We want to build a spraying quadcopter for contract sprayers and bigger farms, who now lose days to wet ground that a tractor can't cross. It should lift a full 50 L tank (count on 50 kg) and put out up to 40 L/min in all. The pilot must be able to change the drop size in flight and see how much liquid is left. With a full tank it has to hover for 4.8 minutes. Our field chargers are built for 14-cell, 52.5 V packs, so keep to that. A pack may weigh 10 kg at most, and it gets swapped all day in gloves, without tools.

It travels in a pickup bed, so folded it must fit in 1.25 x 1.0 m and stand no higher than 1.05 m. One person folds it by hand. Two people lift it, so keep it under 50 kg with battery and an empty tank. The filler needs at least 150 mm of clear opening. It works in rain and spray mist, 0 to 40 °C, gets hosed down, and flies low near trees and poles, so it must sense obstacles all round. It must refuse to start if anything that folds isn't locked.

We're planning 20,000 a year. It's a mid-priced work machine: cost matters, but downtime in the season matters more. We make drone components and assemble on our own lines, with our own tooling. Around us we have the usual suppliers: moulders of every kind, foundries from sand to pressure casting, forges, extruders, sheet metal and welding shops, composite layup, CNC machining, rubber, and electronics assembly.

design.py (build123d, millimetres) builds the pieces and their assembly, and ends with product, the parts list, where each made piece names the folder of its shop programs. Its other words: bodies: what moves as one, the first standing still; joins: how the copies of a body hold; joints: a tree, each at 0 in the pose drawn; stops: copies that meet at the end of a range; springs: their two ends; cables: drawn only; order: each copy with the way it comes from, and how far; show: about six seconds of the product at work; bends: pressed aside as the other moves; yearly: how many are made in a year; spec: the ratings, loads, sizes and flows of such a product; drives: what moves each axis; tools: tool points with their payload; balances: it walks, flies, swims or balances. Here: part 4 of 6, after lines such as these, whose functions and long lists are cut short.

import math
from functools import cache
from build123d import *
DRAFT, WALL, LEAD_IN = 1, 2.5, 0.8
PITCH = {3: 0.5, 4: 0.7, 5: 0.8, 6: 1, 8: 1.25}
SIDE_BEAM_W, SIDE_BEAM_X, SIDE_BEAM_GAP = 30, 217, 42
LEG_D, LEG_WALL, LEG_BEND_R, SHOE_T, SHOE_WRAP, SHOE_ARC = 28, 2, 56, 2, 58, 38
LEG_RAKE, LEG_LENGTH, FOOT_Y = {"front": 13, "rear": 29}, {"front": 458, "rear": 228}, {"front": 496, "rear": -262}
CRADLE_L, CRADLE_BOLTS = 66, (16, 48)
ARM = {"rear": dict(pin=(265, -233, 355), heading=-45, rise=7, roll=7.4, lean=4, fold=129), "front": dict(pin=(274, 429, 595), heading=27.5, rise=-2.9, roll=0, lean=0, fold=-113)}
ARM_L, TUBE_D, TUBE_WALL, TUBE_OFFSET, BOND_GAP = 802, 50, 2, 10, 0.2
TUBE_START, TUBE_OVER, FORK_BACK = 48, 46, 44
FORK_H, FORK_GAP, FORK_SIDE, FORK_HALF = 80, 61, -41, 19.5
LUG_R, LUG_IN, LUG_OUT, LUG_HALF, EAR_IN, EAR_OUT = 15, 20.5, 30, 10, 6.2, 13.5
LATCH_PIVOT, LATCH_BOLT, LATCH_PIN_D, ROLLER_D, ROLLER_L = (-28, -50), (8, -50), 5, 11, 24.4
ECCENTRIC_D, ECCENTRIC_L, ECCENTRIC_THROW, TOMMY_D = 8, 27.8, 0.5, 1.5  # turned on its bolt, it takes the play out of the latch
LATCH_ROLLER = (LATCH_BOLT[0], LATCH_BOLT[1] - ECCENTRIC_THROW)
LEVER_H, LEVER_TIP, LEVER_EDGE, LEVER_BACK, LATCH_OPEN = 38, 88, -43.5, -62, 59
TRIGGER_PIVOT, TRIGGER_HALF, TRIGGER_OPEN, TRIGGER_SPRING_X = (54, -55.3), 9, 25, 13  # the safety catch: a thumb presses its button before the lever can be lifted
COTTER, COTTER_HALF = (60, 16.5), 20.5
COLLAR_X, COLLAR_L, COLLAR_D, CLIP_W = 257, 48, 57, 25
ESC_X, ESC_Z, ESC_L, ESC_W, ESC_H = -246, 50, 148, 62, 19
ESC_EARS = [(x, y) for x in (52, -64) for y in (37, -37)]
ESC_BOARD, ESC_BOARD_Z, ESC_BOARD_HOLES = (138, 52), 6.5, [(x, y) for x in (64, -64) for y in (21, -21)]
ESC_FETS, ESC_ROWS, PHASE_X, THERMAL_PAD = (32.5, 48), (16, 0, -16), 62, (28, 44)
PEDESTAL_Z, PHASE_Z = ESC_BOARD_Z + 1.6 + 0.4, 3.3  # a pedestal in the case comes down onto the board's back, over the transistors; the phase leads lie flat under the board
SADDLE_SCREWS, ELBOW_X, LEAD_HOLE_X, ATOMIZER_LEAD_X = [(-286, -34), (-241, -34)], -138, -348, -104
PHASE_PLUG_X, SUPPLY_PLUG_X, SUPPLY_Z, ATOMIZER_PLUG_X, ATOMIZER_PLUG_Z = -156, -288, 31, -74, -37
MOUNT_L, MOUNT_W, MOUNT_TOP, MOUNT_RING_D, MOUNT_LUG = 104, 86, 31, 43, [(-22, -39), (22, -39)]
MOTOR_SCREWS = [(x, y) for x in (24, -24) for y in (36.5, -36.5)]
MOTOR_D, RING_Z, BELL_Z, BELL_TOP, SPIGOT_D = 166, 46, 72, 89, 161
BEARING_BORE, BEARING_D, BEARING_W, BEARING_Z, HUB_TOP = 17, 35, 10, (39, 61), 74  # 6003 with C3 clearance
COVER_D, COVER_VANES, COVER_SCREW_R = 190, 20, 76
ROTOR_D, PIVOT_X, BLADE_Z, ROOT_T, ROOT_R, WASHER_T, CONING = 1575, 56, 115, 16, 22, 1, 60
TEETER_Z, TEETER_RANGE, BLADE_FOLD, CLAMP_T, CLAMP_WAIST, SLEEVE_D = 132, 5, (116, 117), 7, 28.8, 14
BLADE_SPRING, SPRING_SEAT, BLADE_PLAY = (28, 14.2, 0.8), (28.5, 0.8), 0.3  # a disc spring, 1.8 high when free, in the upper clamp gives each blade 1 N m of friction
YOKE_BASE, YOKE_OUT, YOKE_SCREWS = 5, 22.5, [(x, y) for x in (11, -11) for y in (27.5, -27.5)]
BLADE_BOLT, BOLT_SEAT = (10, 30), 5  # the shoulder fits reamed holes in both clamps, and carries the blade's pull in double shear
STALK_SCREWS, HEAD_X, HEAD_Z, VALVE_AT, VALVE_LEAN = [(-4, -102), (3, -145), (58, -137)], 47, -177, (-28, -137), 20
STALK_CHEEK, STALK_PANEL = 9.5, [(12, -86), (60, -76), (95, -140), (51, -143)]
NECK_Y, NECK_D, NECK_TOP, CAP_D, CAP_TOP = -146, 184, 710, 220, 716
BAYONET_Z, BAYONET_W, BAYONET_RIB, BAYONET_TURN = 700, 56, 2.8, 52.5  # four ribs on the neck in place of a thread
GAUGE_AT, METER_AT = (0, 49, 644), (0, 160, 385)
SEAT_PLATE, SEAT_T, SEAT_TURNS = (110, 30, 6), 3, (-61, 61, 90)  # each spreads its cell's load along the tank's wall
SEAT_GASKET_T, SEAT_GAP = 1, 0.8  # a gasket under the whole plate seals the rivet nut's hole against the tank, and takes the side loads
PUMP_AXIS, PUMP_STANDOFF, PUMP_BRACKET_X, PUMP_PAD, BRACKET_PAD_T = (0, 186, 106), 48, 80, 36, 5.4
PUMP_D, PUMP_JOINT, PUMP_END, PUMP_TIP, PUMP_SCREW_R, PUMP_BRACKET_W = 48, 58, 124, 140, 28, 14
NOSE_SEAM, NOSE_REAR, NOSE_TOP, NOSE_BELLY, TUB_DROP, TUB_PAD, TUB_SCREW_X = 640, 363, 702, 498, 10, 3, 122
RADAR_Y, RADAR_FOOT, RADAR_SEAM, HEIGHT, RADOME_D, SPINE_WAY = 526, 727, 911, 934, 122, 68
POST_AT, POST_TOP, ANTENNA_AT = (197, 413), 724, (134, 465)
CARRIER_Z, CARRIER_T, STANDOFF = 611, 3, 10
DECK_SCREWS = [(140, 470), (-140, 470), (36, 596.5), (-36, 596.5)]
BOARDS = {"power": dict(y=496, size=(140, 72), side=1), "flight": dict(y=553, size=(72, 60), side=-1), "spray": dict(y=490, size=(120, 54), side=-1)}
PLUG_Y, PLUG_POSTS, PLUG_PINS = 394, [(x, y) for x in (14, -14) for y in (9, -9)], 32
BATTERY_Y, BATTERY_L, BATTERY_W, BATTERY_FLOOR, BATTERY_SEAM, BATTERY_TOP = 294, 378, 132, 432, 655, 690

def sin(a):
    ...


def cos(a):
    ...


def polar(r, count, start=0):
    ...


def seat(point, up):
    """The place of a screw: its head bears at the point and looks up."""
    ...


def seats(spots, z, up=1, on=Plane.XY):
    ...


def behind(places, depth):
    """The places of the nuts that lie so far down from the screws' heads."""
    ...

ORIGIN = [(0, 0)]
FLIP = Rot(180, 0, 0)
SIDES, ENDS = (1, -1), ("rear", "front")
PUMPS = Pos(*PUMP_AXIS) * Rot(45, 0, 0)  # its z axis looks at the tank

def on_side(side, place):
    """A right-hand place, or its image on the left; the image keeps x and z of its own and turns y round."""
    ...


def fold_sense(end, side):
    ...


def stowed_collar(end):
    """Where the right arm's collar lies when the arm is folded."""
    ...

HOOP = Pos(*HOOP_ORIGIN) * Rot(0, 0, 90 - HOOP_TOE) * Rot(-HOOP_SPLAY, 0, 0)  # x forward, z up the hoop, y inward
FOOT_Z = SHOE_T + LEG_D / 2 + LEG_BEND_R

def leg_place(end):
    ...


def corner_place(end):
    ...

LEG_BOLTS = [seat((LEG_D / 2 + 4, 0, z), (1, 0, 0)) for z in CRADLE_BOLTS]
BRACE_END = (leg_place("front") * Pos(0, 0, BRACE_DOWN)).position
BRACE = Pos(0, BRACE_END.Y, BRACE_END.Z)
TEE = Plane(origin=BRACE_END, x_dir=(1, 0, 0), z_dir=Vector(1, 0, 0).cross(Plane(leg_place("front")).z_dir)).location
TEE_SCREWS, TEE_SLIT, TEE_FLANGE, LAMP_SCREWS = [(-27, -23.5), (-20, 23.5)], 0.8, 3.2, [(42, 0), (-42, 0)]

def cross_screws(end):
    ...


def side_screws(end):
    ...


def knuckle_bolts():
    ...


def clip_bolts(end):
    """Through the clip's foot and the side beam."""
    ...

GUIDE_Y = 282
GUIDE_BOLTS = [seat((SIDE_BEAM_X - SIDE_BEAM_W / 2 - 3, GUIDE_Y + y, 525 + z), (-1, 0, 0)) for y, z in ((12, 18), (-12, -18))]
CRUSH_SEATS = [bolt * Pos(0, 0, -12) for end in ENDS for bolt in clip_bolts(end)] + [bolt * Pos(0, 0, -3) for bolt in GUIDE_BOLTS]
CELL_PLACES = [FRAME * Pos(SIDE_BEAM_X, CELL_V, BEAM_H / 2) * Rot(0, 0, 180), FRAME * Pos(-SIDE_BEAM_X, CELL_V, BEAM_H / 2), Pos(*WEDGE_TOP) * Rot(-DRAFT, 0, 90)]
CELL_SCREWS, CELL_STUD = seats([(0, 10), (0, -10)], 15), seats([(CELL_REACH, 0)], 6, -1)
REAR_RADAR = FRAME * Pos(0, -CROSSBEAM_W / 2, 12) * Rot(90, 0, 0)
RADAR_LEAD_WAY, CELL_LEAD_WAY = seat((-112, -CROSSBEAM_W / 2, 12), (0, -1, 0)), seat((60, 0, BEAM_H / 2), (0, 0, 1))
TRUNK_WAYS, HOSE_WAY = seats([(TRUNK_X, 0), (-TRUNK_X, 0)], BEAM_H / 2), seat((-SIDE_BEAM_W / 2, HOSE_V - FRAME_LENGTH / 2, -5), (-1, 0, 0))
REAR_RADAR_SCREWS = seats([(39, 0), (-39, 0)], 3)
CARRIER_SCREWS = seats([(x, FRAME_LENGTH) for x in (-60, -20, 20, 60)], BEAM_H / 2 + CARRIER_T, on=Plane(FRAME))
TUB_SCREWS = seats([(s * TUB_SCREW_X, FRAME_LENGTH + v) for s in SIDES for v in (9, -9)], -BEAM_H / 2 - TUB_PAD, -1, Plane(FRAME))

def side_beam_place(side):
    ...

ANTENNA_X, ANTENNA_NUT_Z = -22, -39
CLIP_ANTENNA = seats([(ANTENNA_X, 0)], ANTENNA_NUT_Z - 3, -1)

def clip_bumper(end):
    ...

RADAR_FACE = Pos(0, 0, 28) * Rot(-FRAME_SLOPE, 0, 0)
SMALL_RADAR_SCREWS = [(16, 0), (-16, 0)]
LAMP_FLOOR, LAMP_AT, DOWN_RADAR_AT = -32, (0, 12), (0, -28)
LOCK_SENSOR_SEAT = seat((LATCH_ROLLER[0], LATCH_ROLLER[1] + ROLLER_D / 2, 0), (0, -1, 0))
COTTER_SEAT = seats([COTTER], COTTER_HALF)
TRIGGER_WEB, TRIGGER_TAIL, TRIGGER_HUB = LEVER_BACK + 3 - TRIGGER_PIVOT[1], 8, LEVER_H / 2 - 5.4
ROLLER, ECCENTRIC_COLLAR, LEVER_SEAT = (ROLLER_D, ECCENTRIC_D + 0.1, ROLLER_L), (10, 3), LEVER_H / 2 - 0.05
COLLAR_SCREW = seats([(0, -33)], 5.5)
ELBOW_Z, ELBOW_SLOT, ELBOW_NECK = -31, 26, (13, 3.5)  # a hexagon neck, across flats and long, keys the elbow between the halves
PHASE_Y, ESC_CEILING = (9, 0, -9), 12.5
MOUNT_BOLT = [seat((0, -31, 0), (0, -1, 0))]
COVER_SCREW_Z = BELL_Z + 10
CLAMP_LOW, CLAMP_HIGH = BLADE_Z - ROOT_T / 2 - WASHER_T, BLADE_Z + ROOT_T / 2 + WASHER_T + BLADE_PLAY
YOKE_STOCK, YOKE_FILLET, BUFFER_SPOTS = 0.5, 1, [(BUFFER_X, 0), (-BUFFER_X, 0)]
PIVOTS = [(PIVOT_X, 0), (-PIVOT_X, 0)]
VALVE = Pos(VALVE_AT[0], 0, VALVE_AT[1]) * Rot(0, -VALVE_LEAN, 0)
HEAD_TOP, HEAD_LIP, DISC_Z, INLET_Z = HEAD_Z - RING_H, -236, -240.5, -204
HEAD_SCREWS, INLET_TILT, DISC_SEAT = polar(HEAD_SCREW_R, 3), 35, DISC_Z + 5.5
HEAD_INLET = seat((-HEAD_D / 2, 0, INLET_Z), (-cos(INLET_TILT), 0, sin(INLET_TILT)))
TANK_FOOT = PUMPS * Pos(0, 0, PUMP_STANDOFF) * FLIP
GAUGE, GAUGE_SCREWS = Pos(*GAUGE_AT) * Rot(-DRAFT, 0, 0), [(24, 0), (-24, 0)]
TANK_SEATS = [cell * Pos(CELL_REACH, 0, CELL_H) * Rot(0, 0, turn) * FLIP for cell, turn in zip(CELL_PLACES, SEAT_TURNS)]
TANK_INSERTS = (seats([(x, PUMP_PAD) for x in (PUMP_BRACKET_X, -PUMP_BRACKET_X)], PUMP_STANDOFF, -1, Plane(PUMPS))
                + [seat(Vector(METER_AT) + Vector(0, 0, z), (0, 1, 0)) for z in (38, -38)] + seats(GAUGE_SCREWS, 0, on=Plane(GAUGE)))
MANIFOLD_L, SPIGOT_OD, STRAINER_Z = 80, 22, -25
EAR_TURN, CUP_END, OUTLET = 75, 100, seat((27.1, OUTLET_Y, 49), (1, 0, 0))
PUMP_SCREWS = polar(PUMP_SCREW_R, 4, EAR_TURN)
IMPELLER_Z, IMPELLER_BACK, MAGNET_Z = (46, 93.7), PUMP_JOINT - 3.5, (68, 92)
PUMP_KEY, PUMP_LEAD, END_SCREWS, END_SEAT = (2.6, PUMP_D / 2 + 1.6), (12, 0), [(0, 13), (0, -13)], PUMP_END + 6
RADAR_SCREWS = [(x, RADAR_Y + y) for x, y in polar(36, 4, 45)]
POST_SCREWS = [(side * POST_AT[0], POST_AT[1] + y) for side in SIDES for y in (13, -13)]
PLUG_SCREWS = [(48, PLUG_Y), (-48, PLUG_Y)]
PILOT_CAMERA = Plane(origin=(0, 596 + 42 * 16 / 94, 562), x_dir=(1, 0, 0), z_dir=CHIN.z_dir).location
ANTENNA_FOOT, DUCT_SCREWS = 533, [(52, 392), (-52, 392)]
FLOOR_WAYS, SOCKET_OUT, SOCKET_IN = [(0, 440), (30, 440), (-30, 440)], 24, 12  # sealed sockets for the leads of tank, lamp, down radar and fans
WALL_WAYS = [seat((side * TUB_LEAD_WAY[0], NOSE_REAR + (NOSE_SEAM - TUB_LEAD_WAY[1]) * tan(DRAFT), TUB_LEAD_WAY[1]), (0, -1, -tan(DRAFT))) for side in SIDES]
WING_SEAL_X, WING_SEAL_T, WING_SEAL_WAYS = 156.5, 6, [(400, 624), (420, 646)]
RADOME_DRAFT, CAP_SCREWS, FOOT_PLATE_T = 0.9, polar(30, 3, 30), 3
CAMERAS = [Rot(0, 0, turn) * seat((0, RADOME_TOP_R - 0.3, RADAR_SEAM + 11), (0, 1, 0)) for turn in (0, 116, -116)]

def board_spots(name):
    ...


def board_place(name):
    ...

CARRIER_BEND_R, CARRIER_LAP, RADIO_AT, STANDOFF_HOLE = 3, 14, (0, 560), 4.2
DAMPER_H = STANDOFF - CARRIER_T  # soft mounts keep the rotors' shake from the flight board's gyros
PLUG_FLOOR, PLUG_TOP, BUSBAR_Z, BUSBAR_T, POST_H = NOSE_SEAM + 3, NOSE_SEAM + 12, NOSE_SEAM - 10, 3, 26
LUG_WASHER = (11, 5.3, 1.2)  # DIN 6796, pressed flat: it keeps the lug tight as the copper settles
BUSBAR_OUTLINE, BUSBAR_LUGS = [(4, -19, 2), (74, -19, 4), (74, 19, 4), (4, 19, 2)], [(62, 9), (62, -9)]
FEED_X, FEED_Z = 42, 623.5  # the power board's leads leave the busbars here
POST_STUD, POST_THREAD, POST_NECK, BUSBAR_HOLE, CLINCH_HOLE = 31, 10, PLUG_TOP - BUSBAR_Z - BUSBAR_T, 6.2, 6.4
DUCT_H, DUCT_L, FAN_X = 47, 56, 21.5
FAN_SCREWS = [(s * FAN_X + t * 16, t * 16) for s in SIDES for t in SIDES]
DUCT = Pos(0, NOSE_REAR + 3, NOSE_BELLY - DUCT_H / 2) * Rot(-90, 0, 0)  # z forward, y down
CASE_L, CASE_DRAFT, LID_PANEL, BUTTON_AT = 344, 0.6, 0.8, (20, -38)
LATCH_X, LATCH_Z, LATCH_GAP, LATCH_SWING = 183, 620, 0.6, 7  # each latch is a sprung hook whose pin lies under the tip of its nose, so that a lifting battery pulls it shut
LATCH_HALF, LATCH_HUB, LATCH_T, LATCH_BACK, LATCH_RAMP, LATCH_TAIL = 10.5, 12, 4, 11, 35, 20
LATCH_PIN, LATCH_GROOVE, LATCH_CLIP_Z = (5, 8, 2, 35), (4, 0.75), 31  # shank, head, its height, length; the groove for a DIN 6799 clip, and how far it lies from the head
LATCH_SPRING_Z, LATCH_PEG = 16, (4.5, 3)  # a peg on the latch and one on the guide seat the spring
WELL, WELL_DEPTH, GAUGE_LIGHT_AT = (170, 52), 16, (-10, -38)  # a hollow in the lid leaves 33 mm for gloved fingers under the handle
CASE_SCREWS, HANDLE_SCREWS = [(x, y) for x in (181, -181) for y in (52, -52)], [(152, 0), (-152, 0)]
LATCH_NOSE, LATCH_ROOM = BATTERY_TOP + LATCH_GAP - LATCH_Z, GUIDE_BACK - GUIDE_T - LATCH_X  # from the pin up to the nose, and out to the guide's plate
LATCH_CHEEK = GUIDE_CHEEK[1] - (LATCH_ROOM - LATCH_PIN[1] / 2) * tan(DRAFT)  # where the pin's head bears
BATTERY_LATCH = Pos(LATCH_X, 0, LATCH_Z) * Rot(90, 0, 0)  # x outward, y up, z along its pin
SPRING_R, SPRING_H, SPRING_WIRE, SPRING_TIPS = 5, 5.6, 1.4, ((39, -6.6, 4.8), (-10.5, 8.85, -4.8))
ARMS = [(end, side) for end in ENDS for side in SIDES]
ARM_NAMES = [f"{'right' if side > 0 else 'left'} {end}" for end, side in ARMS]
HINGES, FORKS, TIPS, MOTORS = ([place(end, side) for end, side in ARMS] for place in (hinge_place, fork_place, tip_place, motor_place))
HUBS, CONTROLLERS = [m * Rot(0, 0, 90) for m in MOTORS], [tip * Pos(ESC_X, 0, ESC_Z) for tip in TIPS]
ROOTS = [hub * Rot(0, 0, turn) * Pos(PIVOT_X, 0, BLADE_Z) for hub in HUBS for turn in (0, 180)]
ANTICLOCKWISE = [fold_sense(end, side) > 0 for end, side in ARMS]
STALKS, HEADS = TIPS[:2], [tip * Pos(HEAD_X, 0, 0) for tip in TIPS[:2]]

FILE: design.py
PUMP_SIDES = [Plane(origin=PUMP_AXIS, x_dir=(0, sin(45), cos(45)), z_dir=(side, 0, 0)).location for side in SIDES]
PUMP_CONNECTORS = [axis * Pos(*PUMP_LEAD, PUMP_TIP) * Rot(0, 0, 45 * side) for axis, side in zip(PUMP_SIDES, SIDES)]
LEGS = [on_side(side, leg_place(end)) for end, side in ARMS]
CLIPS = [Pos(side * stowed_collar(end).X, stowed_collar(end).Y, stowed_collar(end).Z) * Rot(0, 0, 90 - 90 * side) for end, side in ARMS]
TEES = [TEE, TEE * Pos(-2 * BRACE_END.X, 0, 0) * Rot(0, 180, 0)]
BATTERY, PLUG, CAP, RADAR = Pos(0, BATTERY_Y, 0), Pos(0, PLUG_Y, 0), Pos(0, NECK_Y, 0), Pos(0, RADAR_Y, 0)
BUSBARS = [PLUG * Pos(0, 0, BUSBAR_Z) * Rot(0, 0, turn) for turn in (0, 180)]
METER = Plane(origin=METER_AT, x_dir=(-1, 0, 0), z_dir=(0, 1, 0)).location
SMALL_RADARS, LAMP = [REAR_RADAR * RADAR_FACE, BRACE * Pos(*DOWN_RADAR_AT, LAMP_FLOOR) * FLIP], BRACE * Pos(*LAMP_AT, LAMP_FLOOR) * FLIP
HERE = [Location()]


def each(bases, *places):
    """Every place (or list of places) on every base."""
    return [base * place for base in bases for item in places for place in (item if isinstance(item, list) else [item])]


def pair(places):
    return [on_side(side, place) for side in SIDES for place in places]


def made(folder, material, finish, **more):
    return {"folder": folder, "material": material, "finish": finish, **more}


def bought(name, finish="stainless steel", material=None, grams=None, **more):
    return {"bought": name, "finish": finish, **({"material": material, "grams": grams} if material else {}), **more}


def thread(d, start, end, male=False, spots=ORIGIN, pitch=None):
    return [{"male": male, "d": d, "pitch": pitch or PITCH[d], "from": [*spot, start], "to": [*spot, end]} for spot in spots]


DIE_CAST, EXTRUDED, NYLON = "aluminium A380", "aluminium 6061-T6", "PA6-GF30"
BLACK, BLACK_METAL, PALE, GREY, ORANGE = "#1c1c1e plastic", "#1d1d1f paint", "#b4b5b9 plastic", "#85868a plastic", "#f0601a plastic"
SENSOR = dict(finish=GREY, material="PC")
BEAM_SCREWS = [on_side(side, corner_place(end) * s) for end, side in ARMS for s in cross_screws(end) + side_screws(end)]
CLIP_BOLTS, ALL_GUIDE_BOLTS = [on_side(side, s) for end, side in ARMS for s in clip_bolts(end)], pair(GUIDE_BOLTS)
BOARD_SEATS = {name: seats(board_spots(name), board_place(name).position.Z + 1.6 * BOARDS[name]["side"], BOARDS[name]["side"]) for name in BOARDS}
LUG_SEATS = each(BUSBARS, seats(BUSBAR_LUGS, BUSBAR_T))
FEED_FUSE = Pos(FEED_X, PLUG_Y + 27, FEED_Z) * Rot(0, 0, 90)
ANTICLOCKWISE_ROOTS, CLOCKWISE_ROOTS = ([root for k, root in enumerate(ROOTS) if bool(ANTICLOCKWISE[k // 2]) == hand] for hand in (True, False))
MODULE_SCREWS = seats(SMALL_RADAR_SCREWS, -WALL, -1)
TEETER_SEAT = seat((0, -YOKE_OUT, TEETER_Z), (0, -1, 0))
CLAMP_BOLTS = seats(PIVOTS, CLAMP_LOW - BOLT_SEAT, -1)
LATCH_BOLTS = [place * seats([(LATCH_BOLT[0], LATCH_BOLT[1] * fold_sense(*arm))], LEVER_SEAT)[0] for place, arm in zip(HINGES, ARMS)]
TRIGGERS, TRIGGER_SPRING = each(FORKS, Pos(*TRIGGER_PIVOT, 0)), seat((TRIGGER_SPRING_X, TRIGGER_WEB, 0), (0, 1, 0))
BATTERY_LATCHES, BATTERY_LATCH_SPRING = [Pos(0, GUIDE_Y, 0) * Rot(0, 0, turn) * BATTERY_LATCH for turn in (0, 180)], seat((LATCH_ROOM, LATCH_SPRING_Z, 0), (-1, 0, 0))
BATTERY_LATCH_PINS = [Plane(origin=(side * LATCH_X, GUIDE_Y - LATCH_CHEEK, LATCH_Z), x_dir=(side, 0, 0), z_dir=(0, -1, 0)).location for side in SIDES]
STALK_BOLTS = [seat((x, -STALK_CHEEK, z), (0, -1, 0)) for x, z in MOUNT_LUG]

# name: (what it is, the places of its copies)
# Every machine screw that has no lock nut carries a locking patch, named or not
# The boards and busbars are coated against spray; the controllers' lids and lead notches, the connector body, the radome with its cap, and the leads in the nose's grommets are bedded in silicone; neither is drawn
PIECES = {
    "Rear crossbeam": (made("rear_crossbeam", EXTRUDED, BLACK_METAL), [corner_place("rear")]),
    "Front crossbeam": (made("front_crossbeam", EXTRUDED, BLACK_METAL), [corner_place("front")]),
    "Right side beam": (made("right_side_beam", EXTRUDED, BLACK_METAL), [side_beam_place(1)]),
    "Left side beam": (made("left_side_beam", EXTRUDED, BLACK_METAL), [side_beam_place(-1)]),
    "Right rear corner": (made("right_rear_corner", DIE_CAST, BLACK_METAL), [corner_place("rear")]),
    "Left rear corner": (made("left_rear_corner", DIE_CAST, BLACK_METAL), [corner_place("rear")]),
    "Right front corner": (made("right_front_corner", DIE_CAST, BLACK_METAL), [corner_place("front")]),
    "Left front corner": (made("left_front_corner", DIE_CAST, BLACK_METAL), [corner_place("front")]),
    "Beam screw, thread lock": (bought("ISO7380 M5x10"), BEAM_SCREWS),
    "Lower clip": (made("lower_clip", NYLON, BLACK), CLIPS[:2]),
    "Upper clip": (made("upper_clip", NYLON, BLACK), CLIPS[2:]),
    "Clip bumper": (bought("self-adhesive rubber bumper 12 x 1.6", "black rubber", "rubber EPDM", 0.3), [clip * clip_bumper(end) for clip, (end, _) in zip(CLIPS, ARMS)]),
    "Crush sleeve": (bought("aluminium spacer 7 x 5.2 x 27.5", "aluminium", EXTRUDED, 1.3), pair(CRUSH_SEATS)),
    "Clip bolt": (bought("ISO7380 M5x50"), CLIP_BOLTS),
    "Clip nut": (bought("ISO7040 M5"), behind(CLIP_BOLTS, SIDE_BEAM_W + 12)),
    "Right battery guide": (made("right_battery_guide", NYLON, BLACK), HERE),
    "Left battery guide": (made("left_battery_guide", NYLON, BLACK), HERE),
    "Guide bolt": (bought("ISO7380 M5x40"), ALL_GUIDE_BOLTS),
    "Guide nut": (bought("ISO7040 M5"), behind(ALL_GUIDE_BOLTS, SIDE_BEAM_W + 3)),
    "Battery latch": (made("battery_latch", NYLON, BLACK), BATTERY_LATCHES),
    "Battery latch spring": (bought("compression spring 0.8 x 7 x 20, 6 active coils", material="stainless spring steel 301", grams=0.6), each(BATTERY_LATCHES, BATTERY_LATCH_SPRING)),
    "Battery latch pin": (bought("clevis pin 5 x 35, grooved for a clip", material="stainless steel 303", grams=6), BATTERY_LATCH_PINS),
    "Battery latch clip": (bought("DIN6799 4"), each(BATTERY_LATCH_PINS, Pos(0, 0, -LATCH_CLIP_Z - LATCH_GROOVE[1]))),
    "Load cell": (bought("single-point load cell 100 kg", BLACK_METAL, EXTRUDED, 110), CELL_PLACES),
    "Load cell screw, thread lock": (bought("ISO4762 M5x20"), each(CELL_PLACES[:2], CELL_SCREWS)),
    "Cell wedge": (made("cell_wedge", EXTRUDED, BLACK_METAL), CELL_PLACES[2:]),
    "Wedge screw, thread lock": (bought("ISO4762 M5x30"), each(CELL_PLACES[2:], CELL_SCREWS)),
    "Radar bracket": (made("radar_bracket", NYLON, BLACK), [REAR_RADAR]),
    "Radar bracket screw": (bought("ISO7380 M5x10"), each([REAR_RADAR], REAR_RADAR_SCREWS)),
    "Small radar": (bought("millimetre-wave radar module 12 V 3.5 W", grams=70, threads=thread(4, 0, 8, spots=SMALL_RADAR_SCREWS), **SENSOR), SMALL_RADARS),
    "Work light": (bought("LED work light 12 V 20 W", "#3a3b3e paint", DIE_CAST, 130, threads=thread(4, 0, 8, spots=SMALL_RADAR_SCREWS)), [LAMP]),
    "Small radar screw": (bought("ISO7380 M4x8"), each(SMALL_RADARS, MODULE_SCREWS)),
    "Work light screw": (bought("ISO7380 M4x8"), each([LAMP], MODULE_SCREWS)),
    "Large grommet": (bought("snap-in grommet for a 25 mm hole in a 5 mm wall", "black rubber", "rubber EPDM", 1), each([corner_place("front")], TRUNK_WAYS)),
    "Hose grommet": (bought("snap-in grommet for a 32 mm hole in a 2.5 mm wall", "black rubber", "rubber EPDM", 1), pair([side_beam_place(1) * HOSE_WAY])),
    "Small grommet": (bought("snap-in grommet for a 12 mm hole in a 5 mm wall", "black rubber", "rubber EPDM", 0.4), each([corner_place("rear")], RADAR_LEAD_WAY, CELL_LEAD_WAY)),
    "Tub grommet": (bought("snap-in grommet for a 12 mm hole in a 2.5 mm wall", "black rubber", "rubber EPDM", 0.3), WALL_WAYS),
    "Tub socket": (bought("sealed keyed panel socket M12 with its plug, eight poles", BLACK, "PBT-GF30", 12, threads=thread(12, 0, -10, True, pitch=0.75)), seats(FLOOR_WAYS, NOSE_BELLY, -1)),
    "Tub socket nut": (bought("panel nut M12 x 0.75", material="stainless steel 304", grams=1, threads=thread(12, 0, 2.5, pitch=0.75)), seats(FLOOR_WAYS, NOSE_BELLY + WALL)),
    "Rod antenna": (bought("rod antenna 2.4 GHz with M5 stud", BLACK, "PC", 14, threads=thread(5, 0, -9, True)), each(CLIPS[:2], CLIP_ANTENNA) + seats([(s * ANTENNA_AT[0], ANTENNA_AT[1]) for s in SIDES], ANTENNA_FOOT, -1)),
    "Antenna nut": (bought("ISO7040 M5"), each(CLIPS[:2], Pos(ANTENNA_X, 0, ANTENNA_NUT_Z) * Rot(0, 0, 30)) + seats([(s * ANTENNA_AT[0], ANTENNA_AT[1]) for s in SIDES], ANTENNA_FOOT + WALL)),

    "Landing hoop": (made("landing_hoop", EXTRUDED, BLACK_METAL), pair([HOOP])),
    "Leg clamp": (made("leg_clamp", NYLON, BLACK), each(LEGS, Pos(0, 0, sum(CRADLE_BOLTS) / 2) * Rot(0, -90, 0))),
    "Leg bolt": (bought("ISO7380 M5x45"), each(LEGS, LEG_BOLTS)),
    "Leg nut": (bought("ISO7040 M5"), each(LEGS, behind(LEG_BOLTS, LEG_D + 7))),
    "Foot shoe": (made("foot_shoe", "rubber EPDM", "black rubber"), [on_side(side, HOOP * Pos(FOOT_Y[end], 0, FOOT_Z)) for end, side in ARMS]),
    "Brace": (made("brace", EXTRUDED, BLACK_METAL), [BRACE]),
    "Tee half A": (made("tee_half_a", NYLON, BLACK), TEES),
    "Tee half B": (made("tee_half_b", NYLON, BLACK), TEES),
    "Tee screw": (bought("TAPPING 4.2x16"), each(TEES, seats(TEE_SCREWS, TEE_FLANGE))),
    "Lamp bracket": (made("lamp_bracket", NYLON, BLACK), [BRACE]),
    "Lamp bracket screw": (bought("TAPPING 4.2x45"), each([BRACE], seats(LAMP_SCREWS, LEG_D / 2))),

    "Knuckle": (made("knuckle", "aluminium 7075-T6", BLACK_METAL), FORKS),
    "Knuckle bolt, thread lock": (bought("ISO4762 M6x20"), each(FORKS, knuckle_bolts())),
    "Fold bush": (bought("flanged bush ISO 3547 14 x 16 x 10, bronze-backed PTFE", "bronze", "phosphor bronze", 5), each(FORKS, seats(ORIGIN, FORK_H / 2), seats(ORIGIN, -FORK_H / 2, -1))),
    "Fold pin": (made("fold_pin", "stainless steel 303", "stainless steel"), each(FORKS, Location(), FLIP)),
    "Fold pin circlip": (bought("circlip DIN 471 12 x 1", material="stainless spring steel 301", grams=0.5, flexible=True), each(FORKS, Pos(0, 0, LUG_IN), FLIP * Pos(0, 0, LUG_IN))),
    "Latch lever": (made("latch_lever", DIE_CAST, BLACK_METAL), FORKS),
    "Latch pin": (bought("hardened dowel pin ISO 8734 5 x 36", material="stainless steel 420", grams=5.5), each(FORKS, Pos(*LATCH_PIVOT, -18))),
    "Latch eccentric": (made("latch_eccentric", "stainless steel 303", "stainless steel"), each(FORKS, Pos(*LATCH_ROLLER, -ECCENTRIC_L / 2))),
    "Latch bolt": (bought("ISO7380 M5x45"), LATCH_BOLTS),
    "Latch nut": (bought("ISO7040 M5"), behind(LATCH_BOLTS, 2 * LEVER_SEAT)),
    "Latch roller": (made("latch_roller", "stainless steel 303", "stainless steel"), each(FORKS, Pos(*LATCH_ROLLER, ECCENTRIC_COLLAR[1] + 0.2 - ECCENTRIC_L / 2))),
    "Latch spring": (bought("torsion spring 1.4 x 11.4, 7 coils, wound up 30 degrees", material="stainless spring steel 301", grams=3.5, flexible=True), each(FORKS, Pos(*LATCH_PIVOT, 0))),
    "Safety catch": (made("safety_catch", NYLON, BLACK), TRIGGERS),
    "Catch pin": (bought("spring pin ISO 8752 3 x 36", material="stainless spring steel 301", grams=1.2), each(TRIGGERS, Pos(0, 0, -18))),
    "Catch spring": (bought("compression spring 0.5 x 6 x 15, 4.5 active coils", material="stainless spring steel 301", grams=0.2), each(TRIGGERS, TRIGGER_SPRING)),
    "Arm fork": (made("arm_fork", DIE_CAST, BLACK_METAL), FORKS),
    "Lock sensor": (bought("inductive proximity switch 4 x 12, 12 V", material="stainless steel 303", grams=1), each(FORKS, LOCK_SENSOR_SEAT)),
    "Fork grommet": (bought("snap-in grommet for a 42 mm hole in a 4 mm wall", "black rubber", "rubber EPDM", 2), each(FORKS, seat((FORK_BACK, -TUBE_OFFSET, 0), (-1, 0, 0)))),
    "Arm tube": (bought("woven carbon tube 50 x 2, 800 long, drilled", "#2b2b2d plastic", "carbon fibre", 375), TIPS),
    "Cotter bolt": (bought("ISO7380 M5x50"), each(FORKS, COTTER_SEAT)),
    "Cotter nut": (bought("ISO7040 M5"), each(FORKS, behind(COTTER_SEAT, 2 * COTTER_HALF))),
    "Stowage collar": (made("stowage_collar", NYLON, BLACK), each(FORKS, Pos(COLLAR_X, -TUBE_OFFSET, 0))),
    "Collar screw": (bought("ISO4762 M3x16"), each(FORKS, Pos(COLLAR_X, -TUBE_OFFSET, 0) * COLLAR_SCREW[0])),
    "Collar nut": (bought("ISO10511 M3"), each(FORKS, Pos(COLLAR_X, -TUBE_OFFSET, 0) * behind(COLLAR_SCREW, 11)[0])),
    "Saddle half A": (made("saddle_half_a", NYLON, BLACK), TIPS),
    "Saddle half B": (made("saddle_half_b", NYLON, BLACK), TIPS),
    "Saddle screw": (bought("TAPPING 3.5x16"), each(TIPS, [seat((x, -5, z), (0, -1, 0)) for x, z in SADDLE_SCREWS])),
    "Controller case": (made("controller_case", DIE_CAST, "#9fa1ad paint"), CONTROLLERS),
    "Controller lid": (made("controller_lid", NYLON, BLACK), CONTROLLERS),
    "Controller board": (made("controller_board", "FR4", "green"), each(CONTROLLERS, Pos(0, 0, ESC_BOARD_Z + 1.6) * Rot(180, 0, 0))),
    "Thermal pad": (bought("insulating thermal pad 6 W/mK, 28 x 44 x 0.5", "#7f93b5 plastic", "silicone", 2), each(CONTROLLERS, Pos(sum(ESC_FETS) / 2, 0, PEDESTAL_Z))),
    "Controller board screw": (bought("ISO7380 M3x6"), each(CONTROLLERS, seats(ESC_BOARD_HOLES, ESC_BOARD_Z, -1))),
    "Controller screw": (bought("TAPPING 3.5x16"), each(CONTROLLERS, seats(ESC_EARS, 4))),
    "Phase plug": (bought("sealed bullet plug and socket 6 mm, 150 A", BLACK, "PA6", 5), each(TIPS, [Pos(PHASE_PLUG_X, y, ESC_Z + PHASE_Z) for y in PHASE_Y])),
    "Supply plug": (bought("sealed keyed plug and socket, two poles, 150 A", BLACK, "PA6", 20), each(TIPS, Pos(SUPPLY_PLUG_X, 0, SUPPLY_Z))),

    "Rear motor mount": (made("rear_motor_mount", DIE_CAST, BLACK_METAL), TIPS[:2]),
    "Front motor mount": (made("front_motor_mount", DIE_CAST, BLACK_METAL), TIPS[2:]),
    "Mount bolt": (bought("ISO4762 M5x70", "blackened steel"), each(TIPS, MOUNT_BOLT)),

    "Mount nut": (bought("ISO7040 M5", "blackened steel"), each(TIPS, behind(MOUNT_BOLT, 62))),
    "Motor base": (made("motor_base", DIE_CAST, BLACK_METAL), MOTORS),
    "Motor screw, thread lock": (bought("ISO4762 M5x12", "blackened steel"), each(MOTORS, seats(MOTOR_SCREWS, MOUNT_TOP - 4, -1))),
    "Motor stator": (bought("frameless outer-rotor motor 155 x 16, 55 rpm/V, 52.5 V, sensorless", "copper", "steel DC01", 1000), MOTORS),
    "Motor magnet ring": (bought("frameless outer-rotor motor 155 x 16, 55 rpm/V, 52.5 V, sensorless", "#c3c4c8 paint", "steel DC01", 400), HUBS),
    "Bearing outer ring": (bought("BEARING 6003"), each(MOTORS, [Pos(0, 0, z) for z in BEARING_Z])),
    "Bearing inner ring": (bought("BEARING 6003"), each(MOTORS, [Pos(0, 0, z) for z in BEARING_Z])),
    "Bearing spacer": (made("bearing_spacer", EXTRUDED, "aluminium"), each(MOTORS, Pos(0, 0, BEARING_Z[0] + BEARING_W))),
    "Inner spacer": (made("inner_spacer", "stainless steel 303", "stainless steel"), each(MOTORS, Pos(0, 0, BEARING_Z[0] + BEARING_W))),
    "Bore circlip": (bought("circlip DIN 472 35 x 1.5", material="stainless spring steel 301", grams=3.5, flexible=True), each(MOTORS, Pos(0, 0, BEARING_Z[0]))),
    "Bearing cover": (made("bearing_cover", "PP", BLACK), MOTORS),
    "Motor shaft": (made("motor_shaft", "stainless steel 303", "stainless steel"), HUBS),
    "Circlip": (bought("circlip DIN 471 17 x 1", material="stainless spring steel 301", grams=1, flexible=True), each(HUBS, Pos(0, 0, BEARING_Z[0]))),
    "Motor bell": (made("motor_bell", DIE_CAST, "#c3c4c8 paint"), HUBS),
    "Fan cover": (made("fan_cover", NYLON, "#bdbec3 plastic"), HUBS),
    "Fan cover screw": (bought("ISO7380 M3x8", "blackened steel"), each(HUBS, seats(polar(COVER_SCREW_R, 4, 45), COVER_SCREW_Z))),
    "Hub yoke": (made("hub_yoke", EXTRUDED, BLACK_METAL), HUBS),
    "Yoke screw, thread lock": (bought("ISO4762 M5x16", "blackened steel"), each(HUBS, seats(YOKE_SCREWS, BELL_TOP + YOKE_BASE))),
    "Teeter buffer": (bought("rubber buffer 8 x 5.5", "black rubber", "rubber NR", 0.3), each(HUBS, seats(BUFFER_SPOTS, BELL_TOP + YOKE_BASE))),
    "Teeter bush": (bought("flanged bush ISO 3547 8 x 10 x 9.5, bronze-backed PTFE", "bronze", "phosphor bronze", 3), each(HUBS, [seat((0, s * CLAMP_WAIST / 2, TEETER_Z), (0, s, 0)) for s in SIDES])),
    "Teeter pin": (bought("shoulder bolt ISO 7379 8 x 45, M6, class 12.9, zinc flake", "zinc steel", "alloy steel 42CrMo4", grams=24, threads=thread(6, -2 * YOKE_OUT, -2 * YOKE_OUT - 11, True)), each(HUBS, TEETER_SEAT)),
    "Teeter nut": (bought("ISO7040 M6"), each(HUBS, behind([TEETER_SEAT], 2 * YOKE_OUT))),
    "Upper clamp": (made("upper_clamp", EXTRUDED, BLACK_METAL), each(HUBS, Pos(0, 0, CLAMP_HIGH))),
    "Lower clamp": (made("lower_clamp", EXTRUDED, BLACK_METAL), each(HUBS, Pos(0, 0, CLAMP_LOW) * FLIP)),
    "Blade bolt": (bought("shoulder bolt ISO 7379 10 x 30, M8, class 12.9, zinc flake", "zinc steel", "alloy steel 42CrMo4", grams=32, threads=thread(8, -BLADE_BOLT[1], -BLADE_BOLT[1] - 13, True)), each(HUBS, CLAMP_BOLTS)),
    "Blade nut": (bought("ISO7040 M8"), each(HUBS, seats(PIVOTS, CLAMP_HIGH + CLAMP_T))),
    "Blade sleeve": (made("blade_sleeve", "stainless steel 303", "stainless steel"), each(ROOTS, Pos(0, 0, CLAMP_LOW - BLADE_Z))),
    "Blade spring": (bought("disc spring DIN 2093 C 28 x 14.2 x 0.8", material="stainless spring steel 301", grams=2, flexible=True), each(ROOTS, Pos(0, 0, CLAMP_HIGH + SPRING_SEAT[1] - BLADE_Z))),
    "Blade washer": (made("blade_washer", "aluminium 5052-H32", "#55565a paint"), each(ROOTS, Pos(0, 0, -ROOT_T / 2 - WASHER_T), Pos(0, 0, ROOT_T / 2))),
    "Anticlockwise spar": (made("anticlockwise_spar", NYLON, "#2a2a2c plastic"), ANTICLOCKWISE_ROOTS),
    "Clockwise spar": (made("clockwise_spar", NYLON, "#2a2a2c plastic"), CLOCKWISE_ROOTS),
    "Anticlockwise blade": (made("anticlockwise_blade", NYLON, "#2a2a2c plastic"), ANTICLOCKWISE_ROOTS),
    "Clockwise blade": (made("clockwise_blade", NYLON, "#2a2a2c plastic"), CLOCKWISE_ROOTS),

    "Stalk half A": (made("stalk_half_a", NYLON, BLACK), STALKS),
    "Stalk half B": (made("stalk_half_b", NYLON, BLACK), STALKS),
    "Stalk screw": (bought("TAPPING 2.9x16"), each(STALKS, [seat((x, -3, z), (0, -1, 0)) for x, z in STALK_SCREWS])),
    "Stalk bolt": (bought("ISO7380 M4x25"), each(STALKS, STALK_BOLTS)),
    "Stalk nut": (bought("ISO10511 M4"), each(STALKS, behind(STALK_BOLTS, 2 * STALK_CHEEK))),
    "Spray valve": (bought("solenoid valve 12 V 4 W, bore 10, normally closed", BLACK, "PP", 60), each(STALKS, VALVE)),
    "Atomizer motor": (bought("sealed brushless motor 42 x 30, 52 V 400 W, with its own driver", BLACK_METAL, EXTRUDED, 175, threads=thread(3, HEAD_Z, HEAD_Z + 10, spots=HEAD_SCREWS)), HEADS),
    "Atomizer motor shaft": (bought("sealed brushless motor 42 x 30, 52 V 400 W, with its own driver", material="stainless steel 304", grams=15, threads=thread(3, DISC_Z + 7.5, DISC_Z + 15.5)), HEADS),
    "Head ring": (made("head_ring", DIE_CAST, "#f0601a paint"), HEADS),
    "Spray head": (made("spray_head", DIE_CAST, BLACK_METAL), HEADS),
    "Head screw": (bought("ISO4762 M3x25"), each(HEADS, seats(HEAD_SCREWS, HEAD_TOP - WALL, -1))),
    "Feed nozzle": (bought("long nipple with union nut for hose 12 x 15", BLACK, "PA6", 5), each(HEADS, HEAD_INLET)),
    "Spray disc": (made("spray_disc", "acetal (POM)", BLACK), HEADS),
    "Disc screw, thread lock": (bought("ISO7380 M3x8"), each(HEADS, seats(ORIGIN, DISC_SEAT, -1))),
    "Hose elbow": (bought("bulkhead double elbow with wing nut for hose 12 x 15", BLACK, "PP", 18), each(STALKS, Pos(ELBOW_X, 0, ELBOW_Z))),
    "Atomizer plug": (bought("sealed keyed plug and socket, five poles, 10 A", BLACK, "PA6", 6), each(STALKS, Pos(ATOMIZER_PLUG_X, 0, ATOMIZER_PLUG_Z))),

    "Tank": (made("tank", "HDPE", "#c4c5c7 plastic"), HERE),
    "Seat gasket": (made("seat_gasket", "rubber FKM", "black rubber"), each(TANK_SEATS, Pos(0, 0, SEAT_GAP - SEAT_GASKET_T))),
    "Seat plate": (made("seat_plate", "aluminium 5052-H32", "aluminium"), each(TANK_SEATS, Pos(0, 0, SEAT_GAP))),
    "Sealed insert": (bought("closed rivet nut M5 with seal", material="stainless steel 316", grams=5, threads=thread(5, 1, -12)), each(TANK_SEATS, Pos(0, 0, SEAT_GAP + SEAT_T)) + TANK_INSERTS),
    "Tank screw, thread lock": (bought("ISO4762 M5x25"), each(CELL_PLACES, CELL_STUD)),
    "Filler cap": (made("filler_cap", "PP", "#8f9094 plastic"), [CAP]),
    "Lock ring": (made("lock_ring", "PP", "#8f9094 plastic"), [CAP]),
    "Cap gasket": (bought("closed-cell foam gasket 174 x 193 x 5", "black rubber", "foam", 4), [CAP]),
    "Vent flap": (made("vent_flap", "TPE", ORANGE), [CAP * Rot(0, 0, -14)]),
    "Vent valve": (bought("duckbill valve for a 6 mm hole", ORANGE, "silicone", 0.3), [CAP * Pos(0, 0, CAP_TOP + 3)]),
    "Level gauge": (bought("liquid level gauge 12 V, 400 mm probe", BLACK, "PP", 110), [GAUGE]),
    "Gauge seal": (bought("O-ring FKM 25 x 2.5", "black rubber", "rubber FKM", 0.8), [GAUGE]),
    "Flow meter": (bought("two-channel electromagnetic flow meter 12 V", BLACK, "PP", 190), [METER]),
    "Tank fitting screw": (bought("ISO7380 M5x12"), each([METER], seats([(0, 38), (0, -38)], 5)) + each([GAUGE], seats(GAUGE_SCREWS, 5))),
    "Pump bracket screw": (bought("ISO7380 M5x12"), seats([(s * PUMP_BRACKET_X, PUMP_PAD) for s in SIDES], PUMP_STANDOFF - 1 - BRACKET_PAD_T, -1, Plane(PUMPS))),
    "Outlet seal": (bought("sealing grommet FKM 23 x 25 x 32", "black rubber", "rubber FKM", 4), [TANK_FOOT]),
    "Manifold": (made("manifold", "PP-GF30", BLACK), [PUMPS]),
    "Strainer": (bought("strainer plug M24 x 1.5, 50 mesh", BLACK, "PP", 24, threads=thread(24, 0, -9, True, pitch=1.5)), [PUMPS * Pos(0, 0, STRAINER_Z) * FLIP]),
    "Strainer seal": (bought("O-ring FKM 24 x 1.5", "black rubber", "rubber FKM", 0.3), [PUMPS]),
    "Inlet seal": (bought("O-ring FKM 21.5 x 2", "black rubber", "rubber FKM", 0.4), PUMP_SIDES),
    "Pump casing": (made("pump_casing", "PP-GF30", BLACK), PUMP_SIDES),
    "Casing seal": (bought("O-ring FKM 38 x 2", "black rubber", "rubber FKM", 0.7), PUMP_SIDES),
    "Pump cup": (made("pump_cup", "PP-GF30", BLACK), PUMP_SIDES),
    "Pump spindle": (bought("ceramic spindle 5 x 58 with head", "white plastic", "ceramic", 5), PUMP_SIDES),
    "Impeller": (made("impeller", "PPS-GF40", BLACK), PUMP_SIDES),
    "Pump magnet": (bought("canned brushless pump motor 42 x 24, 52 V 150 W, with its own driver", "#55565a plastic", "steel DC01", 45), PUMP_SIDES),
    "Pump stator": (bought("canned brushless pump motor 42 x 24, 52 V 150 W, with its own driver", "copper", "steel DC01", 140), PUMP_SIDES),
    "Pump housing": (made("pump_housing", NYLON, BLACK), PUMP_SIDES),
    "Pump screw": (bought("TAPPING 2.9x16"), each(PUMP_SIDES, seats(PUMP_SCREWS, PUMP_JOINT + 7))),
    "Pump cover": (made("pump_cover", NYLON, BLACK), PUMP_SIDES),
    "Pump cover screw": (bought("TAPPING 2.9x16"), each(PUMP_SIDES, seats(END_SCREWS, END_SEAT))),
    "Pump connector": (bought("sealed right-angle connector, four poles", BLACK, "PBT-GF30", 9), PUMP_CONNECTORS),
    "Hose barb": (bought("weld nipple with union nut for hose 12 x 15", BLACK, "PP", 3), each(PUMP_SIDES, OUTLET)),
    "Pump bracket": (made("pump_bracket", NYLON, BLACK), [PUMPS * Pos(side * PUMP_BRACKET_X, 0, 0) for side in SIDES]),

    "Board carrier": (made("board_carrier", "aluminium 5052-H32", "aluminium"), HERE),
    "Carrier screw, thread lock": (bought("ISO7380 M5x10"), CARRIER_SCREWS),
    "Standoff": (bought("STANDOFF M3x10"), [s * Pos(0, 0, -STANDOFF - 1.6) for name in ("power", "spray") for s in BOARD_SEATS[name]]),
    "Board damper": (bought("silicone gel vibration mount 8 x 7, M3 stud and M3 hole", "#7f93b5 plastic", "silicone", 1.5, threads=thread(3, 0, -8, True) + thread(3, DAMPER_H, DAMPER_H - 5)), seats(board_spots("flight"), CARRIER_Z, -1)),
    "Damper nut": (bought("ISO10511 M3"), seats(board_spots("flight"), CARRIER_Z + CARRIER_T)),
    "Power board": (made("power_board", "FR4", "green"), [board_place("power")]),
    "Flight board": (made("flight_board", "FR4", "green"), [board_place("flight")]),
    "Spray board": (made("spray_board", "FR4", "green"), [board_place("spray")]),
    "Board screw": (bought("ISO7380 M3x6"), [s for name in BOARDS for s in BOARD_SEATS[name]]),
    "Radio module": (bought("radio and satellite receiver module 5 V 6 W", "aluminium", EXTRUDED, 60, threads=thread(4, 0, 8, spots=SMALL_RADAR_SCREWS)), [Pos(*RADIO_AT, CARRIER_Z + CARRIER_T)]),
    "Radio screw, thread lock": (bought("ISO7380 M4x8"), seats([(x, RADIO_AT[1]) for x, _ in SMALL_RADAR_SCREWS], CARRIER_Z, -1)),
    "Nose deck": (made("nose_deck", "ASA", PALE), HERE),
    "Deck screw": (bought("TAPPING 4.8x19"), seats(DECK_SCREWS[:2], CARRIER_Z, -1)),
    "Nose tub": (made("nose_tub", "ASA", PALE), HERE),
    "Chin screw": (bought("TAPPING 4.8x19"), seats(DECK_SCREWS[2:], CARRIER_Z - TUB_PAD, -1)),
    "Front rim seal": (bought("self-adhesive closed-cell EPDM strip 2.5 x 2", "#8f9094 plastic", "foam", 0.5), HERE),
    "Rear rim seal": (bought("self-adhesive closed-cell EPDM strip 2.5 x 2", "#8f9094 plastic", "foam", 0.5), HERE),
    "Wing seal": (made("wing_seal", "foam", "black rubber"), [Pos(side * WING_SEAL_X - WING_SEAL_T / 2, 0, 0) for side in SIDES]),
    "Tub screw, locking patch": (bought("ISO7380 M5x10"), TUB_SCREWS),
    "Pilot camera": (bought("low-light pilot camera 5 V", PALE, "PC", 45, threads=thread(4, 0, 8, spots=SMALL_RADAR_SCREWS)), [PILOT_CAMERA]),
    "Pilot camera screw": (bought("ISO7380 M4x8"), each([PILOT_CAMERA], MODULE_SCREWS)),
    "Main radar": (bought("360 degree millimetre-wave radar 12 V 36 W", BLACK, "PC", 620, threads=thread(4, 0, 10, spots=[(x, y - RADAR_Y) for x, y in RADAR_SCREWS])), [RADAR * Pos(0, 0, RADAR_FOOT + FOOT_PLATE_T)]),
    "Main radar screw": (bought("ISO7380 M4x12"), seats(RADAR_SCREWS, RADAR_FOOT - WALL, -1)),
    "Radome": (made("radome", "ASA", GREY), [RADAR]),
    "Radome foot": (made("radome_foot", "ASA", GREY), [RADAR]),
    "Radar cap": (made("radar_cap", "ASA", GREY), [RADAR]),
    "Radar cap screw": (bought("TAPPING 3.5x16"), each([RADAR], seats(CAP_SCREWS, RADAR_SEAM - WALL, -1))),
    "Top camera": (bought("fisheye camera module 5 V", BLACK, "PC", 6), each([RADAR], CAMERAS)),
    "Satellite antenna": (bought("helical GNSS antenna 5 V", grams=25, threads=thread(3, 0, 8, spots=[(0, 13), (0, -13)]), **SENSOR), [Pos(side * POST_AT[0], POST_AT[1], POST_TOP) for side in SIDES]),
    "Antenna screw": (bought("ISO7380 M3x8"), seats(POST_SCREWS, POST_TOP - WALL, -1)),
    "Connector body": (made("connector_body", "PBT-GF30 V0", BLACK), [PLUG]),
    "Connector screw": (bought("TAPPING 2.9x9.5"), seats(PLUG_SCREWS, NOSE_SEAM, -1)),
    "Power post": (made("power_post", "brass C360", "gold", threads=thread(6, POST_THREAD - POST_STUD, -POST_STUD, True)), each([PLUG], seats(PLUG_POSTS, PLUG_TOP))),
    "Post seal": (bought("O-ring EPDM 9 x 1.5", "black rubber", "rubber EPDM", 0.1), each([PLUG], seats(PLUG_POSTS, PLUG_TOP))),
    "Signal plug": (bought("sealed spring-pin connector, four poles", BLACK, "PBT-GF30", 3), [PLUG]),
    "Post nut": (bought("ISO7040 M6"), each([PLUG], seats(PLUG_POSTS, BUSBAR_Z, -1))),
    "Guide pin": (bought("grooved pin ISO 8741 6 x 40", material="stainless steel 303", grams=9), each([PLUG], seats([(PLUG_PINS, 0), (-PLUG_PINS, 0)], PLUG_FLOOR))),
    "Busbar": (made("busbar", "copper", "copper"), BUSBARS),
    "Cable lug": (bought("ring lug M5 for two 10 mm2 leads", "copper", "copper", 8), each(BUSBARS, seats(BUSBAR_LUGS, 0, -1))),
    "Lug lock washer": (bought("conical spring lock washer DIN 6796 5.3 x 11 x 1.2", material="stainless spring steel 301", grams=0.7), behind(LUG_SEATS, BUSBAR_T + 2)),
    "Lug bolt": (bought("ISO7380 M5x10"), behind(LUG_SEATS, BUSBAR_T + 2 + LUG_WASHER[2])),
    "Lug nut": (bought("self-clinching nut M5", material="stainless steel 303", grams=0.8, threads=thread(5, -1.4, 2)), LUG_SEATS),
    "Feed fuse": (bought("sealed in-line fuse 40 A 80 V", BLACK, "PA6", 10), [FEED_FUSE]),
    "Fan duct": (made("fan_duct", "ASA", GREY), [DUCT]),
    "Duct screw": (bought("ISO7380 M3x12"), seats(DUCT_SCREWS, NOSE_BELLY + WALL)),
    "Duct nut": (bought("ISO10511 M3"), seats(DUCT_SCREWS, NOSE_BELLY - 5, -1)),
    "Battery fan": (bought("fan 40 x 40 x 20, 12 V 6 W", BLACK, "PBT-GF30", 32, threads=thread(3, 0, 20, spots=[(16, 16), (-16, -16)])), [DUCT * Pos(s * FAN_X, 0, DUCT_L - WALL - 20) for s in SIDES]),
    "Fan screw": (bought("ISO7380 M3x12"), each([DUCT], seats(FAN_SCREWS, DUCT_L))),

    "Battery case": (made("battery_case", "PC-ABS V0", "#a3a4a9 plastic"), [BATTERY]),
    "Battery cells": (bought("lithium-ion battery pack 14S 52.5 V 22 Ah with protection board, CAN gauge, 500 A slow fuse and thermistor", "#3b6fb0 plastic", "PC", 7800), [BATTERY]),
    "Cell tape": (bought("double-sided foam tape 300 x 100 x 1", "black rubber", "rubber EPDM", 12), [BATTERY]),
    "Battery lid": (made("battery_lid", "PC-ABS V0", PALE), [BATTERY]),
    "Battery socket": (bought("battery socket 500 A, 700 A for a minute, four poles and four signal pads", BLACK, "PBT-GF30", 190), [PLUG]),
    "Power button": (bought("sealed push button switch 12 mm", GREY, "PC", 6, threads=thread(12, 0, -10, True, pitch=0.75)), each([BATTERY], seats([BUTTON_AT], BATTERY_TOP - LID_PANEL))),
    "Charge gauge": (bought("self-adhesive LED charge gauge, four bars", BLACK, "PC", 1), each([BATTERY], Pos(*GAUGE_LIGHT_AT, BATTERY_TOP - LID_PANEL))),
    "Button nut": (bought("panel nut M12 x 0.75", material="stainless steel 304", grams=1, threads=thread(12, 0, 2.5, pitch=0.75)), each([BATTERY], seats([BUTTON_AT], BATTERY_TOP - WALL, -1))),
    "Battery screw": (bought("TAPPING 4.2x16"), each([BATTERY], seats(CASE_SCREWS, BATTERY_SEAM - 3, -1))),
    "Battery handle": (made("battery_handle", NYLON, "#9fa1ad plastic"), [BATTERY]),
    "Handle screw": (bought("TAPPING 4.2x22"), each([BATTERY], seats(HANDLE_SCREWS, BATTERY_TOP + 8))),
}


# ---------------------------------------------------------------- bodies, joins and joints

def share(k, count, *names):
    """The copies that belong to the k-th of so many like groups."""
    return [f"{name}-{n + 1}" for name in names for total in [len(PIECES[name][1])] for n in range(k * total // count, (k + 1) * total // count)]


def every(*names):
    return share(0, 1, *names)


def place_of(copy):
    name, number = copy.rsplit("-", 1)
    return PIECES[name][1][int(number) - 1]


def point(place, *at):
    return [round(v, 3) for v in (place * Pos(*at)).position]


def way(place, *direction):
    return [round(v, 6) for v in (place * Pos(*direction)).position - place.position]


def joined(how, first, second):
    """Each copy of the first to its copy of the second."""
    first, second = (every(x) if isinstance(x, str) else x for x in (first, second))
    return [[copy, second[k * len(second) // len(first)], how] for k, copy in enumerate(first)]


def hinge(name, on, place, axis=(0, 0, 1), **more):
    return {"name": name, "type": "hinge", "on": on, "moves": name, "at": point(place), "axis": way(place, *axis), **more}


MOUNTS, CLIP_COPIES = every("Rear motor mount", "Front motor mount"), every("Lower clip", "Upper clip")
CORNERS = every("Right rear corner", "Left rear corner", "Right front corner", "Left front corner")
HANDS = ["Anticlockwise blade" if hand else "Clockwise blade" for hand in ANTICLOCKWISE]
BLADES = [share(HANDS[:k].count(hand), 2, hand) for k, hand in enumerate(HANDS)]
ATOMIZER = ["Stalk half A", "Stalk half B", "Stalk screw", "Stalk bolt", "Stalk nut", "Spray valve", "Atomizer motor", "Head ring", "Spray head", "Head screw", "Feed nozzle", "Hose elbow", "Atomizer plug"]
STOWED_BLADES, TUCKED_BLADES, TUCKED_TEETER = {"rear": (114, -72), "front": (92, -92)}, (106, -80), -4  # last, the rear blades are tucked in beside the front arms: 892 mm over all


def spar_of(blade):
    return blade.replace("blade", "spar")


def blade_angles(k, angles):
    return {f"{ARM_NAMES[k]} blade {n + 1}": angles[n] if ANTICLOCKWISE[k] else -angles[1 - n] for n in (0, 1)}


BODIES, JOINTS, STOPS, SPRINGS, BENDS, DRIVES, STOWED = {"frame": []}, [], [], [], [], [], {}
for k, (end, side) in enumerate(ARMS):
    arm, latch, catch, rotor, teeter = (f"{ARM_NAMES[k]} {part}" for part in ("arm", "latch", "catch", "rotor", "teeter"))
    trigger, trigger_spring = share(k, 4, "Safety catch", "Catch spring")
    fork, knuckle, lever, roller, collar, yoke, clamp, spring = share(k, 4, "Arm fork", "Knuckle", "Latch lever", "Latch roller", "Stowage collar", "Hub yoke", "Lower clamp", "Latch spring")
    buffers, pivot, fold = share(k, 4, "Teeter buffer"), FORKS[k] * Pos(*LATCH_PIVOT), abs(ARM[end]["fold"])
    STOWED[arm] = {catch: TRIGGER_OPEN, latch: LATCH_OPEN, **blade_angles(k, STOWED_BLADES[end])}
    BODIES[arm] = [MOUNTS[k]] + share(k, 2, *ATOMIZER * (end == "rear")) + share(
        k, 4, "Arm fork", "Fork grommet", "Fold bush", "Lock sensor", "Arm tube", "Cotter bolt", "Cotter nut", "Stowage collar", "Collar screw", "Collar nut", "Saddle half A", "Saddle half B", "Saddle screw",
        "Controller case", "Controller lid", "Controller board", "Thermal pad", "Controller board screw", "Controller screw", "Phase plug", "Supply plug", "Mount bolt", "Mount nut",
        "Motor base", "Motor screw, thread lock", "Motor stator", "Bearing outer ring", "Bearing spacer", "Bore circlip", "Bearing cover")
    BODIES[latch], BODIES[catch] = share(k, 4, "Latch lever", "Latch eccentric", "Latch bolt", "Latch nut", "Latch roller", "Catch pin"), [trigger]
    BODIES[rotor] = share(k, 4, "Motor bell", "Motor magnet ring", "Bearing inner ring", "Inner spacer", "Motor shaft", "Circlip", "Fan cover", "Fan cover screw", "Hub yoke", "Yoke screw, thread lock",
                          "Teeter buffer", "Teeter pin", "Teeter nut")
    BODIES[teeter] = share(k, 4, "Upper clamp", "Lower clamp", "Teeter bush", "Blade bolt", "Blade nut", "Blade sleeve", "Blade spring", "Blade washer")
    JOINTS += [hinge(latch, "frame", pivot, (0, 0, -1), range=[0, LATCH_OPEN], after={catch: TRIGGER_OPEN}, holds_by=[trigger, fork]),
               hinge(catch, latch, TRIGGERS[k], (0, 0, -1), range=[0, TRIGGER_OPEN]),
               hinge(arm, "frame", FORKS[k], range=[0, fold], after=STOWED[arm], holds_by=[roller, fork]),
               hinge(rotor, arm, HUBS[k], (0, 0, fold_sense(end, side))),
               hinge(teeter, rotor, HUBS[k] * Pos(0, 0, TEETER_Z), (0, 1, 0), range=[-TEETER_RANGE, TEETER_RANGE], holds_by=[buffers[0], clamp])]
    STOPS += [{"joint": joint, "at": at, "between": between} for joint, at, between in (
        (latch, 0, [roller, fork]), (latch, LATCH_OPEN, [lever, knuckle]), (arm, 0, [fork, knuckle]), (arm, fold, [collar, CLIP_COPIES[k]]),
        (catch, 0, [trigger, lever]), (catch, TRIGGER_OPEN, [trigger, lever]), (teeter, TEETER_RANGE, [clamp, yoke]), (teeter, -TEETER_RANGE, [clamp, yoke]))]
    for n, blade in enumerate(BLADES[k]):
        name, (ahead, back) = f"{ARM_NAMES[k]} blade {n + 1}", BLADE_FOLD if ANTICLOCKWISE[k] else BLADE_FOLD[::-1]
        BODIES[name] = [blade, spar_of(blade)]
        JOINTS.append(hinge(name, teeter, ROOTS[2 * k + n], range=[-back, ahead], holds_by=[share(2 * k + n, 8, "Blade washer")[1], blade]))
        STOPS += [{"joint": name, "at": at, "between": [blade, yoke]} for at in (-back, ahead)]
    SPRINGS.append({"copy": spring, "from": ["frame", point(pivot, *SPRING_TIPS[1])], "to": [latch, point(pivot, *SPRING_TIPS[0])]})
    SPRINGS.append({"copy": trigger_spring, "from": [latch, point(TRIGGERS[k] * TRIGGER_SPRING)], "to": [catch, point(TRIGGERS[k], TRIGGER_SPRING_X, TRIGGER_TAIL, 0)]})
    BENDS += [[buffer, clamp] for buffer in buffers] + [[f"Clip bumper-{k + 1}", collar]]
    DRIVES.append({"joint": rotor, "by": share(k, 4, "Motor stator", "Motor magnet ring"), "rated": 14, "peak": 24, "speed": 6 * 2400})

for k, hand in enumerate(("right", "left")):
    wheel, pump = f"{hand} atomizer", f"{hand} pump"
    latch, guide = f"{hand} battery latch", f"{hand.title()} battery guide-1"
    BODIES[latch] = share(k, 2, "Battery latch")
    JOINTS.append(hinge(latch, "frame", BATTERY_LATCHES[k], (0, 0, -1), range=[0, LATCH_SWING]))
    STOPS += [{"joint": latch, "at": at, "between": [*BODIES[latch], guide]} for at in (0, LATCH_SWING)]
    SPRINGS.append({"copy": f"Battery latch spring-{k + 1}", "from": ["frame", point(BATTERY_LATCHES[k] * BATTERY_LATCH_SPRING)], "to": [latch, point(BATTERY_LATCHES[k], LATCH_T / 2, LATCH_SPRING_Z, 0)]})
    BODIES[wheel], BODIES[pump] = share(k, 2, "Atomizer motor shaft", "Spray disc", "Disc screw, thread lock"), share(k, 2, "Impeller", "Pump magnet")
    JOINTS += [hinge(wheel, f"{hand} rear arm", HEADS[k] * Pos(0, 0, HEAD_LIP)), hinge(pump, "frame", PUMP_SIDES[k] * Pos(0, 0, MAGNET_Z[0]))]
    DRIVES += [{"joint": wheel, "by": share(k, 2, "Atomizer motor", "Atomizer motor shaft"), "rated": 0.44, "peak": 0.7, "speed": 6 * 14000},
               {"joint": pump, "by": share(k, 2, "Pump stator", "Pump magnet"), "rated": 0.1, "peak": 0.2, "speed": 6 * 14000}]
BODIES["filler cap"] = every("Filler cap", "Lock ring", "Cap gasket", "Vent flap", "Vent valve")
JOINTS.append(hinge("filler cap", "frame", CAP * Pos(0, 0, BAYONET_Z), range=[0, BAYONET_TURN], holds_by=every("Cap gasket", "Tank")))  # at the end of its turn the cap lifts off
STOPS += [{"joint": "filler cap", "at": at, "between": every("Lock ring", "Tank")} for at in (0, BAYONET_TURN)]

JOINS = [join for row in (
    ("glue", CORNERS, every("Rear crossbeam", "Front crossbeam")), ("glue", CORNERS, every("Right side beam", "Left side beam") * 2), ("glue", "Clip bumper", CLIP_COPIES),
    ("glue", "Foot shoe", every("Landing hoop") * 2), ("clamp", "Tee half A", "Brace"), ("clamp", "Tee half B", "Brace"), ("clamp", "Tee half A", "Landing hoop"), ("clamp", "Tee half B", "Landing hoop"),
    ("press", "Fold bush", "Arm fork"), ("press", "Fold pin", "Knuckle"), ("snap", "Fold pin circlip", "Fold pin"), ("snap", "Battery latch clip", "Battery latch pin"), ("press", "Catch pin", "Latch lever"), ("glue", "Lock sensor", "Arm fork"),
    ("press", "Latch pin", "Knuckle"), ("glue", "Arm tube", "Arm fork"), ("glue", "Arm tube", MOUNTS),
    ("clamp", "Stowage collar", "Arm tube"), ("clamp", "Saddle half A", "Arm tube"), ("clamp", "Saddle half B", "Arm tube"), ("glue", "Thermal pad", "Controller case"),
    ("glue", "Motor stator", "Motor base"), ("glue", "Motor magnet ring", "Motor bell"), ("press", "Bearing outer ring", "Motor base"), ("press", "Bearing inner ring", "Motor shaft"),
    ("press", "Motor shaft", "Motor bell"), ("snap", "Circlip", "Motor shaft"), ("snap", "Bore circlip", "Motor base"), ("snap", "Bearing cover", "Motor base"), ("glue", "Teeter buffer", "Hub yoke"), ("press", "Teeter bush", "Upper clamp"),
    ("overmould", "Anticlockwise blade", "Anticlockwise spar"), ("overmould", "Clockwise blade", "Clockwise spar"),
    ("glue", "Feed nozzle", "Spray head"), ("crimp", "Sealed insert", "Tank"), ("crimp", every("Sealed insert")[:3], "Seat plate"),  # the rivet nuts are upset behind the wall
    ("glue", "Seat gasket", "Seat plate"), ("weld", "Lock ring", "Filler cap"), ("press", "Cap gasket", "Lock ring"), ("snap", "Vent flap", "Filler cap"), ("snap", "Vent valve", "Vent flap"), ("press", "Outlet seal", "Tank"), ("press", "Manifold", "Outlet seal"),
    ("press", "Pump spindle", "Pump cup"), ("glue", "Pump magnet", "Impeller"), ("glue", "Pump stator", "Pump housing"), ("weld", "Hose barb", "Pump casing"), ("glue", "Pump connector", "Pump cover"),
    ("snap", "Large grommet", "Front crossbeam"), ("snap", "Hose grommet", every("Right side beam", "Left side beam")), ("snap", "Small grommet", "Rear crossbeam"),
    ("snap", "Tub grommet", "Nose tub"), ("snap", "Fork grommet", "Arm fork"),
    ("press", "Lug nut", "Busbar"), ("glue", "Front rim seal", "Nose tub"), ("glue", "Rear rim seal", "Nose tub"), ("glue", "Wing seal", CORNERS[2:]),
    ("press", "Standoff", "Board carrier"), ("glue", "Radome", "Radome foot"), ("glue", "Top camera", "Radar cap"), ("press", "Guide pin", "Connector body"), ("glue", "Signal plug", "Connector body"),  # the standoffs clinch themselves into the sheet
    ("glue", "Cell tape", "Battery case"), ("glue", "Battery cells", "Cell tape"), ("glue", "Battery socket", "Battery lid"), ("glue", "Charge gauge", "Battery lid")) for join in joined(*row)]


# ---------------------------------------------------------------- order of assembly

UP, DOWN, PLUS_X, MINUS_X, PLUS_Y, MINUS_Y = (0, 0, 1), (0, 0, -1), (1, 0, 0), (-1, 0, 0), (0, 1, 0), (0, -1, 0)
